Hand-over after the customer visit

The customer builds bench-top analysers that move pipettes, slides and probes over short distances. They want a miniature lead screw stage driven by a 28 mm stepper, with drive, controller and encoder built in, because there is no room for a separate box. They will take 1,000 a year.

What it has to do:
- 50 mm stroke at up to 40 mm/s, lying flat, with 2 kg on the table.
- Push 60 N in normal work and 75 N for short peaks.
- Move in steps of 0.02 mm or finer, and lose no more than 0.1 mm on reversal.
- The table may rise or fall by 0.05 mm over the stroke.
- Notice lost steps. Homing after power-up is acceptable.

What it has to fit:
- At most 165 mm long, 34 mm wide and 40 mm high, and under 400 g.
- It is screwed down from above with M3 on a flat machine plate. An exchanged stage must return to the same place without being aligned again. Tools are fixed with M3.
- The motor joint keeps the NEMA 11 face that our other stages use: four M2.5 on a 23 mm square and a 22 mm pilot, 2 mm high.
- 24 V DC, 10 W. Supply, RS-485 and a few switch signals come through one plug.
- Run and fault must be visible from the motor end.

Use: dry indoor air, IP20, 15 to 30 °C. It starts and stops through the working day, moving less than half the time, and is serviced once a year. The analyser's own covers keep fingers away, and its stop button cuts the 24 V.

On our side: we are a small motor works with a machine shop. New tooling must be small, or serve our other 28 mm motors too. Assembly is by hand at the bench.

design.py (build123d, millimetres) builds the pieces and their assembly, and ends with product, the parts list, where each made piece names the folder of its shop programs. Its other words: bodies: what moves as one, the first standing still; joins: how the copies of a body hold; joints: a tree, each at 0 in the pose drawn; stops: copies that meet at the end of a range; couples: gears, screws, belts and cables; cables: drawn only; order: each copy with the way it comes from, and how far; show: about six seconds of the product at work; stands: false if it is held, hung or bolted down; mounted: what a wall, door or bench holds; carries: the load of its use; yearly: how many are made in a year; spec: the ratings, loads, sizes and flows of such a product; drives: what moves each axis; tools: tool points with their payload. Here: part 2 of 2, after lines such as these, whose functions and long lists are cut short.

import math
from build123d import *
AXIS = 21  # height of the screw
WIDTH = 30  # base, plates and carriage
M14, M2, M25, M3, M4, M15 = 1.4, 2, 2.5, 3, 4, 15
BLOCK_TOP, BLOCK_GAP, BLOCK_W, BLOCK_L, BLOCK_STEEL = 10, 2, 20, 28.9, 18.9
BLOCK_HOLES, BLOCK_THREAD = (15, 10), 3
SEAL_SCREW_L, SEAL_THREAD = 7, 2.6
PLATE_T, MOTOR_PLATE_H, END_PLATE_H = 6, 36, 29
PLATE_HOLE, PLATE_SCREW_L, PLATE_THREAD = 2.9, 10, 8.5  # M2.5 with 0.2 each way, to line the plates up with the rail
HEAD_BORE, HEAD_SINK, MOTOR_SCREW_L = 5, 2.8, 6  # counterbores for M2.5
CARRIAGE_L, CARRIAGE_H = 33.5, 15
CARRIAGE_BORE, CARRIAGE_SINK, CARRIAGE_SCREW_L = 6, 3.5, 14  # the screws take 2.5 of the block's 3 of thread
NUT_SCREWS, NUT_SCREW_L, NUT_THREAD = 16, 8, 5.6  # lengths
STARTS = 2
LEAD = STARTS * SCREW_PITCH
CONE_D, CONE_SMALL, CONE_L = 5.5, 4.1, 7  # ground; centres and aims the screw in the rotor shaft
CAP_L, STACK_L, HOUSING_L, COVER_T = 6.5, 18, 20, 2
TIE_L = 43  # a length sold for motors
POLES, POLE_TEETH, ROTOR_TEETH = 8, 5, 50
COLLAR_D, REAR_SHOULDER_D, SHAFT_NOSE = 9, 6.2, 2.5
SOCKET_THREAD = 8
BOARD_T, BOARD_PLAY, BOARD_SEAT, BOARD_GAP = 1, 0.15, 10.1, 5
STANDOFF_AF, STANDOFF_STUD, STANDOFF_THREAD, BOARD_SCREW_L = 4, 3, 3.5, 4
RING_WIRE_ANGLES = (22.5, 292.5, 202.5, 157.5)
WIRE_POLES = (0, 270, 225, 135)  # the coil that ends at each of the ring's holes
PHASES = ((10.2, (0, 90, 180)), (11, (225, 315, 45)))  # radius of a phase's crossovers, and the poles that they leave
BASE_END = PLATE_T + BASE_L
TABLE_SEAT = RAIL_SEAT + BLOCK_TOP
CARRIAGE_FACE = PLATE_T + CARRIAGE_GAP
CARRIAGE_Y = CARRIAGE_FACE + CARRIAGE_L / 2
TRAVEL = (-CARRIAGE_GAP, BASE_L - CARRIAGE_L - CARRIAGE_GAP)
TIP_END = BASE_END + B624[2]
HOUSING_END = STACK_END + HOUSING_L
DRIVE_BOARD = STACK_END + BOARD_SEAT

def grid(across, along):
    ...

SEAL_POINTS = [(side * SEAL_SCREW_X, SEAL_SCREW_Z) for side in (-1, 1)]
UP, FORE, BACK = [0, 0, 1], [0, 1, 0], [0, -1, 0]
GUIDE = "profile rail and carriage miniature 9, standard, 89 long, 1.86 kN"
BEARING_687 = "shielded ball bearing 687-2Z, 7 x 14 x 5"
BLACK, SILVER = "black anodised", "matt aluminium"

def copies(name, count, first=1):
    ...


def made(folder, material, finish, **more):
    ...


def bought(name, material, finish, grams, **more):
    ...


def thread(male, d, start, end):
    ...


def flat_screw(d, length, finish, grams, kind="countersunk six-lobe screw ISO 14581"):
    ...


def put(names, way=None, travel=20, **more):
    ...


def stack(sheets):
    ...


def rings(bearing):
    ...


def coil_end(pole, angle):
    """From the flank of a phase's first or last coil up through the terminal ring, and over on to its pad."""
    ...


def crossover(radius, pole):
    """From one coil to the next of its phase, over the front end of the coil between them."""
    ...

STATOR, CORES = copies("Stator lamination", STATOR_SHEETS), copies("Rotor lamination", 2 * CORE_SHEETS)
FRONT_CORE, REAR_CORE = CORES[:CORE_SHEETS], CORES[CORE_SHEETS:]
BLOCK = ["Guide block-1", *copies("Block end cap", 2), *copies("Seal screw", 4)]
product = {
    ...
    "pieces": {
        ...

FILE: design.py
        "Rotor shaft": made("rotor_shaft", "stainless steel 303", "stainless steel",
                            threads=[thread(False, M4, [0, 0, CONE_L - SHAFT_NOSE], [0, 0, CONE_L - SHAFT_NOSE + SOCKET_THREAD])]),
        "Rotor lamination": made("rotor_lamination", "electrical steel M400-50A", "steel"),
        "Magnet holder": made("magnet_holder", "brass C360", "brass"),
        "Drive housing": made("drive_housing", "aluminium 6061-T6", SILVER),
        "Rear cover": made("rear_cover", "aluminium 5052-H32", SILVER),
        "Window": made("window", "PC", "#8c8c90 plastic"),  # smoked, lets the lamps through
        "Drive board": made("drive_board", "FR4", "green plastic"),
        "Control board": made("control_board", "FR4", "green plastic"),
        "Label": made("label", "PET", "white plastic"),
        "Rail": bought(GUIDE, "bearing steel", "ground steel", 34),
        "Guide block": bought(GUIDE, "bearing steel", "ground steel", 14,
                              threads=[thread(False, M3, [x, y, BLOCK_TOP], [x, y, BLOCK_TOP - BLOCK_THREAD]) for x, y in grid(*BLOCK_HOLES)]
                              + [thread(False, M14, [x, side * BLOCK_STEEL / 2, z], [x, side * (BLOCK_STEEL / 2 - SEAL_THREAD), z]) for side in (-1, 1) for x, z in SEAL_POINTS]),
        "Block end cap": bought(GUIDE, "acetal (POM)", "black plastic", 0.8),
        "Seal screw": bought(GUIDE, "steel", "blackened steel", 0.1, threads=[thread(True, M14, [0, 0, 0], [0, 0, -SEAL_SCREW_L])]),
        "End bearing inner ring": {"bought": "BEARING 624"},
        "End bearing outer ring": {"bought": "BEARING 624"},
        "Rear bearing inner ring": {"bought": "BEARING 624"},
        "Rear bearing outer ring": {"bought": "BEARING 624"},
        "Front bearing inner ring": bought(BEARING_687, "bearing steel", "steel", 0.9),
        "Front bearing outer ring": bought(BEARING_687, "bearing steel", "steel", 2),
        "Rotor magnet": bought("ring magnet 14.5 x 8.1 x 1.5, magnetised along, neodymium", "neodymium", "nickel", 1.3),
        "Encoder magnet": bought("disc magnet 4 x 2, magnetised across, neodymium", "neodymium", "nickel", 0.2),
        "Coil": bought("enamelled copper wire 0.25, 30 turns, stepper motor winding 1 A", "copper", "copper", 0.7),
        "Thermal pad": bought("self-adhesive thermal gap pad 4 x 4 x 1, 3 W/mK", "silicone rubber", "light blue rubber", 0.04),
        "Stepper driver": bought("stepper driver chip DRV8434, 48 V 2.5 A, QFN 4 x 4", "epoxy", "black plastic", 0.05),
        "Angle sensor": bought("magnetic angle sensor chip MA730, 14 bit, QFN 3 x 3", "epoxy", "black plastic", 0.03),
        "Controller": bought("microcontroller STM32G071, 32 pins, QFN 5 x 5", "epoxy", "black plastic", 0.05),
        "Transceiver": bought("RS-485 transceiver chip SN65HVD75, 3.3 V, SON 3 x 3", "epoxy", "black plastic", 0.03),
        "Lamp": bought("light-emitting diode 0603, surface mount", "epoxy", "white plastic", 0.002),
        "Motor socket": bought("turned-pin socket strip 1 x 4, 2 mm, surface mount, 3 A", "PA6", "black plastic", 0.2),
        "Motor plug": bought("turned-pin header strip 1 x 4, 2 mm, surface mount, 3 A", "PA6", "black plastic", 0.15),
        "Board header": bought("pin header 2 x 6, 1.27 mm, 1 A", "PA6", "black plastic", 0.15),
        "Board socket": bought("pin socket 2 x 6, 1.27 mm, 1 A", "PA6", "black plastic", 0.2),
        "Connector": bought("Molex PicoBlade header 53047-1210, 12 ways, 1 A", "PA6", "ivory plastic", 0.3),
        "Standoff": bought("male-female hexagon standoff M2 x 5 + 3, 4 across flats, brass", "brass", "brass", 0.6,
                           threads=[thread(True, M2, [0, 0, 0], [0, 0, -STANDOFF_STUD]), thread(False, M2, [0, 0, BOARD_GAP], [0, 0, BOARD_GAP - STANDOFF_THREAD])]),
        "Rail screw": {"bought": "ISO4762 M3x6", "finish": "blackened steel"},
        "Carriage screw": {"bought": f"ISO4762 M3x{CARRIAGE_SCREW_L}", "finish": "blackened steel"},
        "Motor screw": {"bought": f"ISO4762 M2.5x{MOTOR_SCREW_L}", "finish": "blackened steel"},
        "Board screw": {"bought": f"ISO4762 M2x{BOARD_SCREW_L}"},
        "Plate screw": {"bought": f"ISO4762 M2.5x{PLATE_SCREW_L}", "finish": "blackened steel"},
        "Nut screw": flat_screw(M3, NUT_SCREW_L, "#58585a steel", 0.5),
        "Tie screw": flat_screw(M25, TIE_L, "stainless steel", 1.5, "countersunk six-lobe motor tie screw"),
    },
    "bodies": {
        "frame": ["Base-1"],
        "rotor": ["Rotor shaft-1", "Lead screw-1", *CORES, "Rotor magnet-1", "Magnet holder-1", "Encoder magnet-1", *[rings(b)[0] for b in ("Front", "Rear", "End")]],
        "carriage": ["Carriage-1", *BLOCK, "Nut-1", *copies("Nut screw", 2), *copies("Carriage screw", 4)],
    },
    "joins": [  # every screw, the lock ring and the lead screw's stud are set with thread lock
        # Bonding varnish. Each stack is cured to length between stops, with a sheet more or less as the strip runs: the stator within 0.1, a core within 0.05
        *[[a, b, "glue"] for sheets in (STATOR, FRONT_CORE, REAR_CORE) for a, b in zip(sheets, sheets[1:])],
        *[[sheet, "Rotor shaft-1", "glue"] for sheet in CORES],  # keyed by the flat; a comb trues the teeth while the retaining compound cures
        *[[coil, insulator, "tie"] for coil in copies("Coil", POLES) for insulator in copies("Insulator", 2)],
        *[["Rotor magnet-1", sheet, "glue"] for sheet in (FRONT_CORE[-1], REAR_CORE[0])],
        ["Front bearing inner ring-1", "Rotor shaft-1", "press"],
        ["Rear bearing inner ring-1", "Rotor shaft-1", "press"],
        ["End bearing inner ring-1", "Lead screw-1", "glue"],  # retaining compound
        ["Thermal pad-1", "Drive housing-1", "glue"],
        ["Magnet holder-1", "Rotor shaft-1", "glue"],
        ["Encoder magnet-1", "Magnet holder-1", "glue"],
        ["Terminal ring-1", "Insulator-2", "glue"],
        *[[part, "Drive board-1", "solder"] for part in ("Stepper driver-1", "Angle sensor-1", "Motor socket-1", "Board header-1")],
        *[[part, "Control board-1", "solder"] for part in ("Board socket-1", "Connector-1", "Controller-1", "Transceiver-1", *copies("Lamp", 2))],
        ["Motor plug-1", "Terminal ring-1", "solder"],
        *[[window, "Rear cover-1", "glue"] for window in copies("Window", 2)],
        ["Label-1", "Drive housing-1", "glue"],
    ],
    "joints": [
        {"name": "travel", "type": "slide", "on": "frame", "moves": "carriage", "at": [0, CARRIAGE_Y, TABLE_SEAT], "axis": FORE, "range": list(TRAVEL)},
        {"name": "screw", "type": "hinge", "on": "frame", "moves": "rotor", "at": [0, 0, AXIS], "axis": FORE},
    ],
    "stops": [  # the plates are hard stops; the controller keeps to 50 mm between them
        {"joint": "travel", "at": TRAVEL[0], "between": ["Carriage-1", "Motor plate-1"]},
        {"joint": "travel", "at": TRAVEL[1], "between": ["Carriage-1", "End plate-1"]},
    ],
    "couples": [{"follows": "screw", "drive": "travel", "ratio": -360 / LEAD, "between": ["Lead screw-1", "Nut-1"], "starts": STARTS}],
    # The motor holds 0.07 N m at 1 A and gives about 0.06 at 600 rpm. Screw and nut run in PTFE grease, renewed yearly with the rail's:
    # at a friction of 0.09 the rated 60 N takes 0.035 N m and the peak 0.044; run dry, at 0.2, they take 0.055 and 0.068.
    "drives": [{"joint": "travel", "by": [STATOR[0], CORES[0]], "rated": 60, "peak": 75, "speed": 40, "brake": False}],
    "tools": [{"on": "Carriage-1", "at": [0, CARRIAGE_Y, TABLE_SEAT + CARRIAGE_H], "payload_kg": 2}],
    # Rails: 24 V (12 to 26), 0.5 A from Connector pins 12 and 11, through a 1 A fuse and a 60 V reverse diode, over the board header to the stepper driver;
    #        a surge clamp holds it under 42 V, and all that lies on it bears 48 V or more; the bulk capacitors are ceramic;
    #        3.3 V, 0.1 A from the control board's step-down converter, for controller, RS-485 transceiver and lamps;
    #        3.3 V, 0.02 A from the drive board's own converter, for the angle sensor and the driver's logic.
    # Motor: two phases of 1 A and 2.2 ohm from the DRV8434, by Motor socket and plug (3 A) straight to the terminal ring,
    #        where the ends of each phase, four coils in series, are soldered.
    # Encoder: the MA730 on the drive board, read by the controller over the board header. No brake, no fan.
    # Home and limit switches are the user's, on the Connector's five transistor inputs (5 to 30 V); its two outputs sink 100 mA from 24 V, with a clamp for relays.
    # The machine guards the open screw, and its stop button cuts the 24 V.
    "cables": [coil_end(pole, angle) for pole, angle in zip(WIRE_POLES, RING_WIRE_ANGLES)]
    + [crossover(radius, pole) for radius, poles in PHASES for pole in poles],
    "order": [
        {"group": "terminal ring", "steps": [put("Terminal ring-1"), put("Motor plug-1", BACK, 5)]},
        {"group": "stator", "steps": [
            *stack(STATOR), put("Insulator-1", FORE, 12), put("Insulator-2", BACK, 12),
            put(copies("Coil", POLES), in_place="wound"), put("@terminal ring", BACK, 5)]},
        {"group": "front core", "steps": stack(FRONT_CORE)},  # in the die's toothed nest
        {"group": "rear core", "steps": stack(REAR_CORE)},
        {"group": "rotor", "steps": [
            put("Rotor shaft-1"), *[put(part, BACK, 25) for part in ("@front core", "Rotor magnet-1", "@rear core")],
            put(rings("Front"), FORE, 12), put(rings("Rear"), BACK, 8),  # by their inner rings, with the shaft's other end on an anvil
            put("Magnet holder-1", BACK, 6), put("Lead screw-1", FORE)]},  # the screw by its flats, while a collet holds the cores
        {"group": "drive board", "steps": [
            put("Drive board-1"), put(["Stepper driver-1", "Angle sensor-1", "Motor socket-1"], FORE, 5), put("Board header-1", BACK, 5)]},
        {"group": "control board", "steps": [put("Control board-1"), put("Board socket-1", FORE, 5), put(["Controller-1", "Transceiver-1", *copies("Lamp", 2)], BACK, 5), put("Connector-1", BACK, 5)]},
        {"group": "cover", "steps": [put("Rear cover-1"), put(copies("Window", 2), BACK, 6)]},
        {"group": "carriage", "steps": [put("Carriage-1"), put("Nut-1", BACK), put(copies("Nut screw", 2), BACK)]},
        {"group": "motor", "steps": [
            put("Front cap-1"), put("@stator", BACK, 10), put("@rotor", BACK, TIP_END + DRIVE_BOARD), put("Drive housing-1", BACK, 12),
            # the rotor is magnetised now, so it went in without pull
            put("Encoder magnet-1", BACK, 15), put("Thermal pad-1", BACK, 15), put("@drive board", BACK, 15), put(copies("Standoff", 2), BACK, 15),
            put("@control board", BACK, 10), put(copies("Board screw", 2), BACK, 10), put("@cover", BACK, 6), put(copies("Tie screw", 4), BACK, 46),
            put("Lock ring-1", FORE, TIP_END), put("Label-1", UP, 5), put("Motor plate-1", FORE, TIP_END + 1), put(copies("Motor screw", 4), FORE, 10),
            put("@carriage", FORE, TIP_END - CARRIAGE_FACE + 1, lead=LEAD, at=[0, 0, AXIS])]},  # with grease
        put("Base-1"),
        put(["Rail-1", *BLOCK], UP),
        put(["Rail screw-1", "Rail screw-4"], UP),
        put(["Rail screw-2", "Rail screw-3"], UP, aside={part: [0, TRAVEL[1], 0] for part in BLOCK}),
        put("@motor", UP),
        put(copies("Carriage screw", 4), UP),  # tightened while a gauge holds the carriage's dowel holes true to the base's
        put(copies("Plate screw", 2), BACK, 14),  # tightened with the carriage at the motor, so that the nut lines the plate up
        put(rings("End"), FORE, 8),
        put("End plate-1", FORE, 10),
        put(copies("Plate screw", 4, 3), FORE, 14),  # and these with the carriage at the far end
    ],
    "show": [
        {"move": {"travel": -30}, "seconds": 1.5},
        {"move": {"travel": -5}, "seconds": 1.2},
        {"move": {"travel": 20}, "seconds": 1.2},
        {"move": {"travel": -15}, "seconds": 1.4},
        {"move": {"travel": 0}, "seconds": 0.8},
    ],
    "carries": [{"on": ["Carriage-1"], "newtons": 20}],
    "stands": False,
    "mounted": ["Base-1"],
    "spec": {
        "size": [HOUSING_END + COVER_T + BASE_END + PLATE_T, WIDTH, MOTOR_PLATE_H],
        "grams": 330,
        "mates": [["Motor plate-1", "NEMA 11"]],
        "volts": 24, "watts": 10, "ip": 20,
        "work": [{"drive": "travel", "by": "motor", "out": "travel", "travel": 50, "newtons": 60, "rated": 75}],
        "loads": [{"on": "Carriage-1", "newtons": 60, "way": FORE}],
    },
}
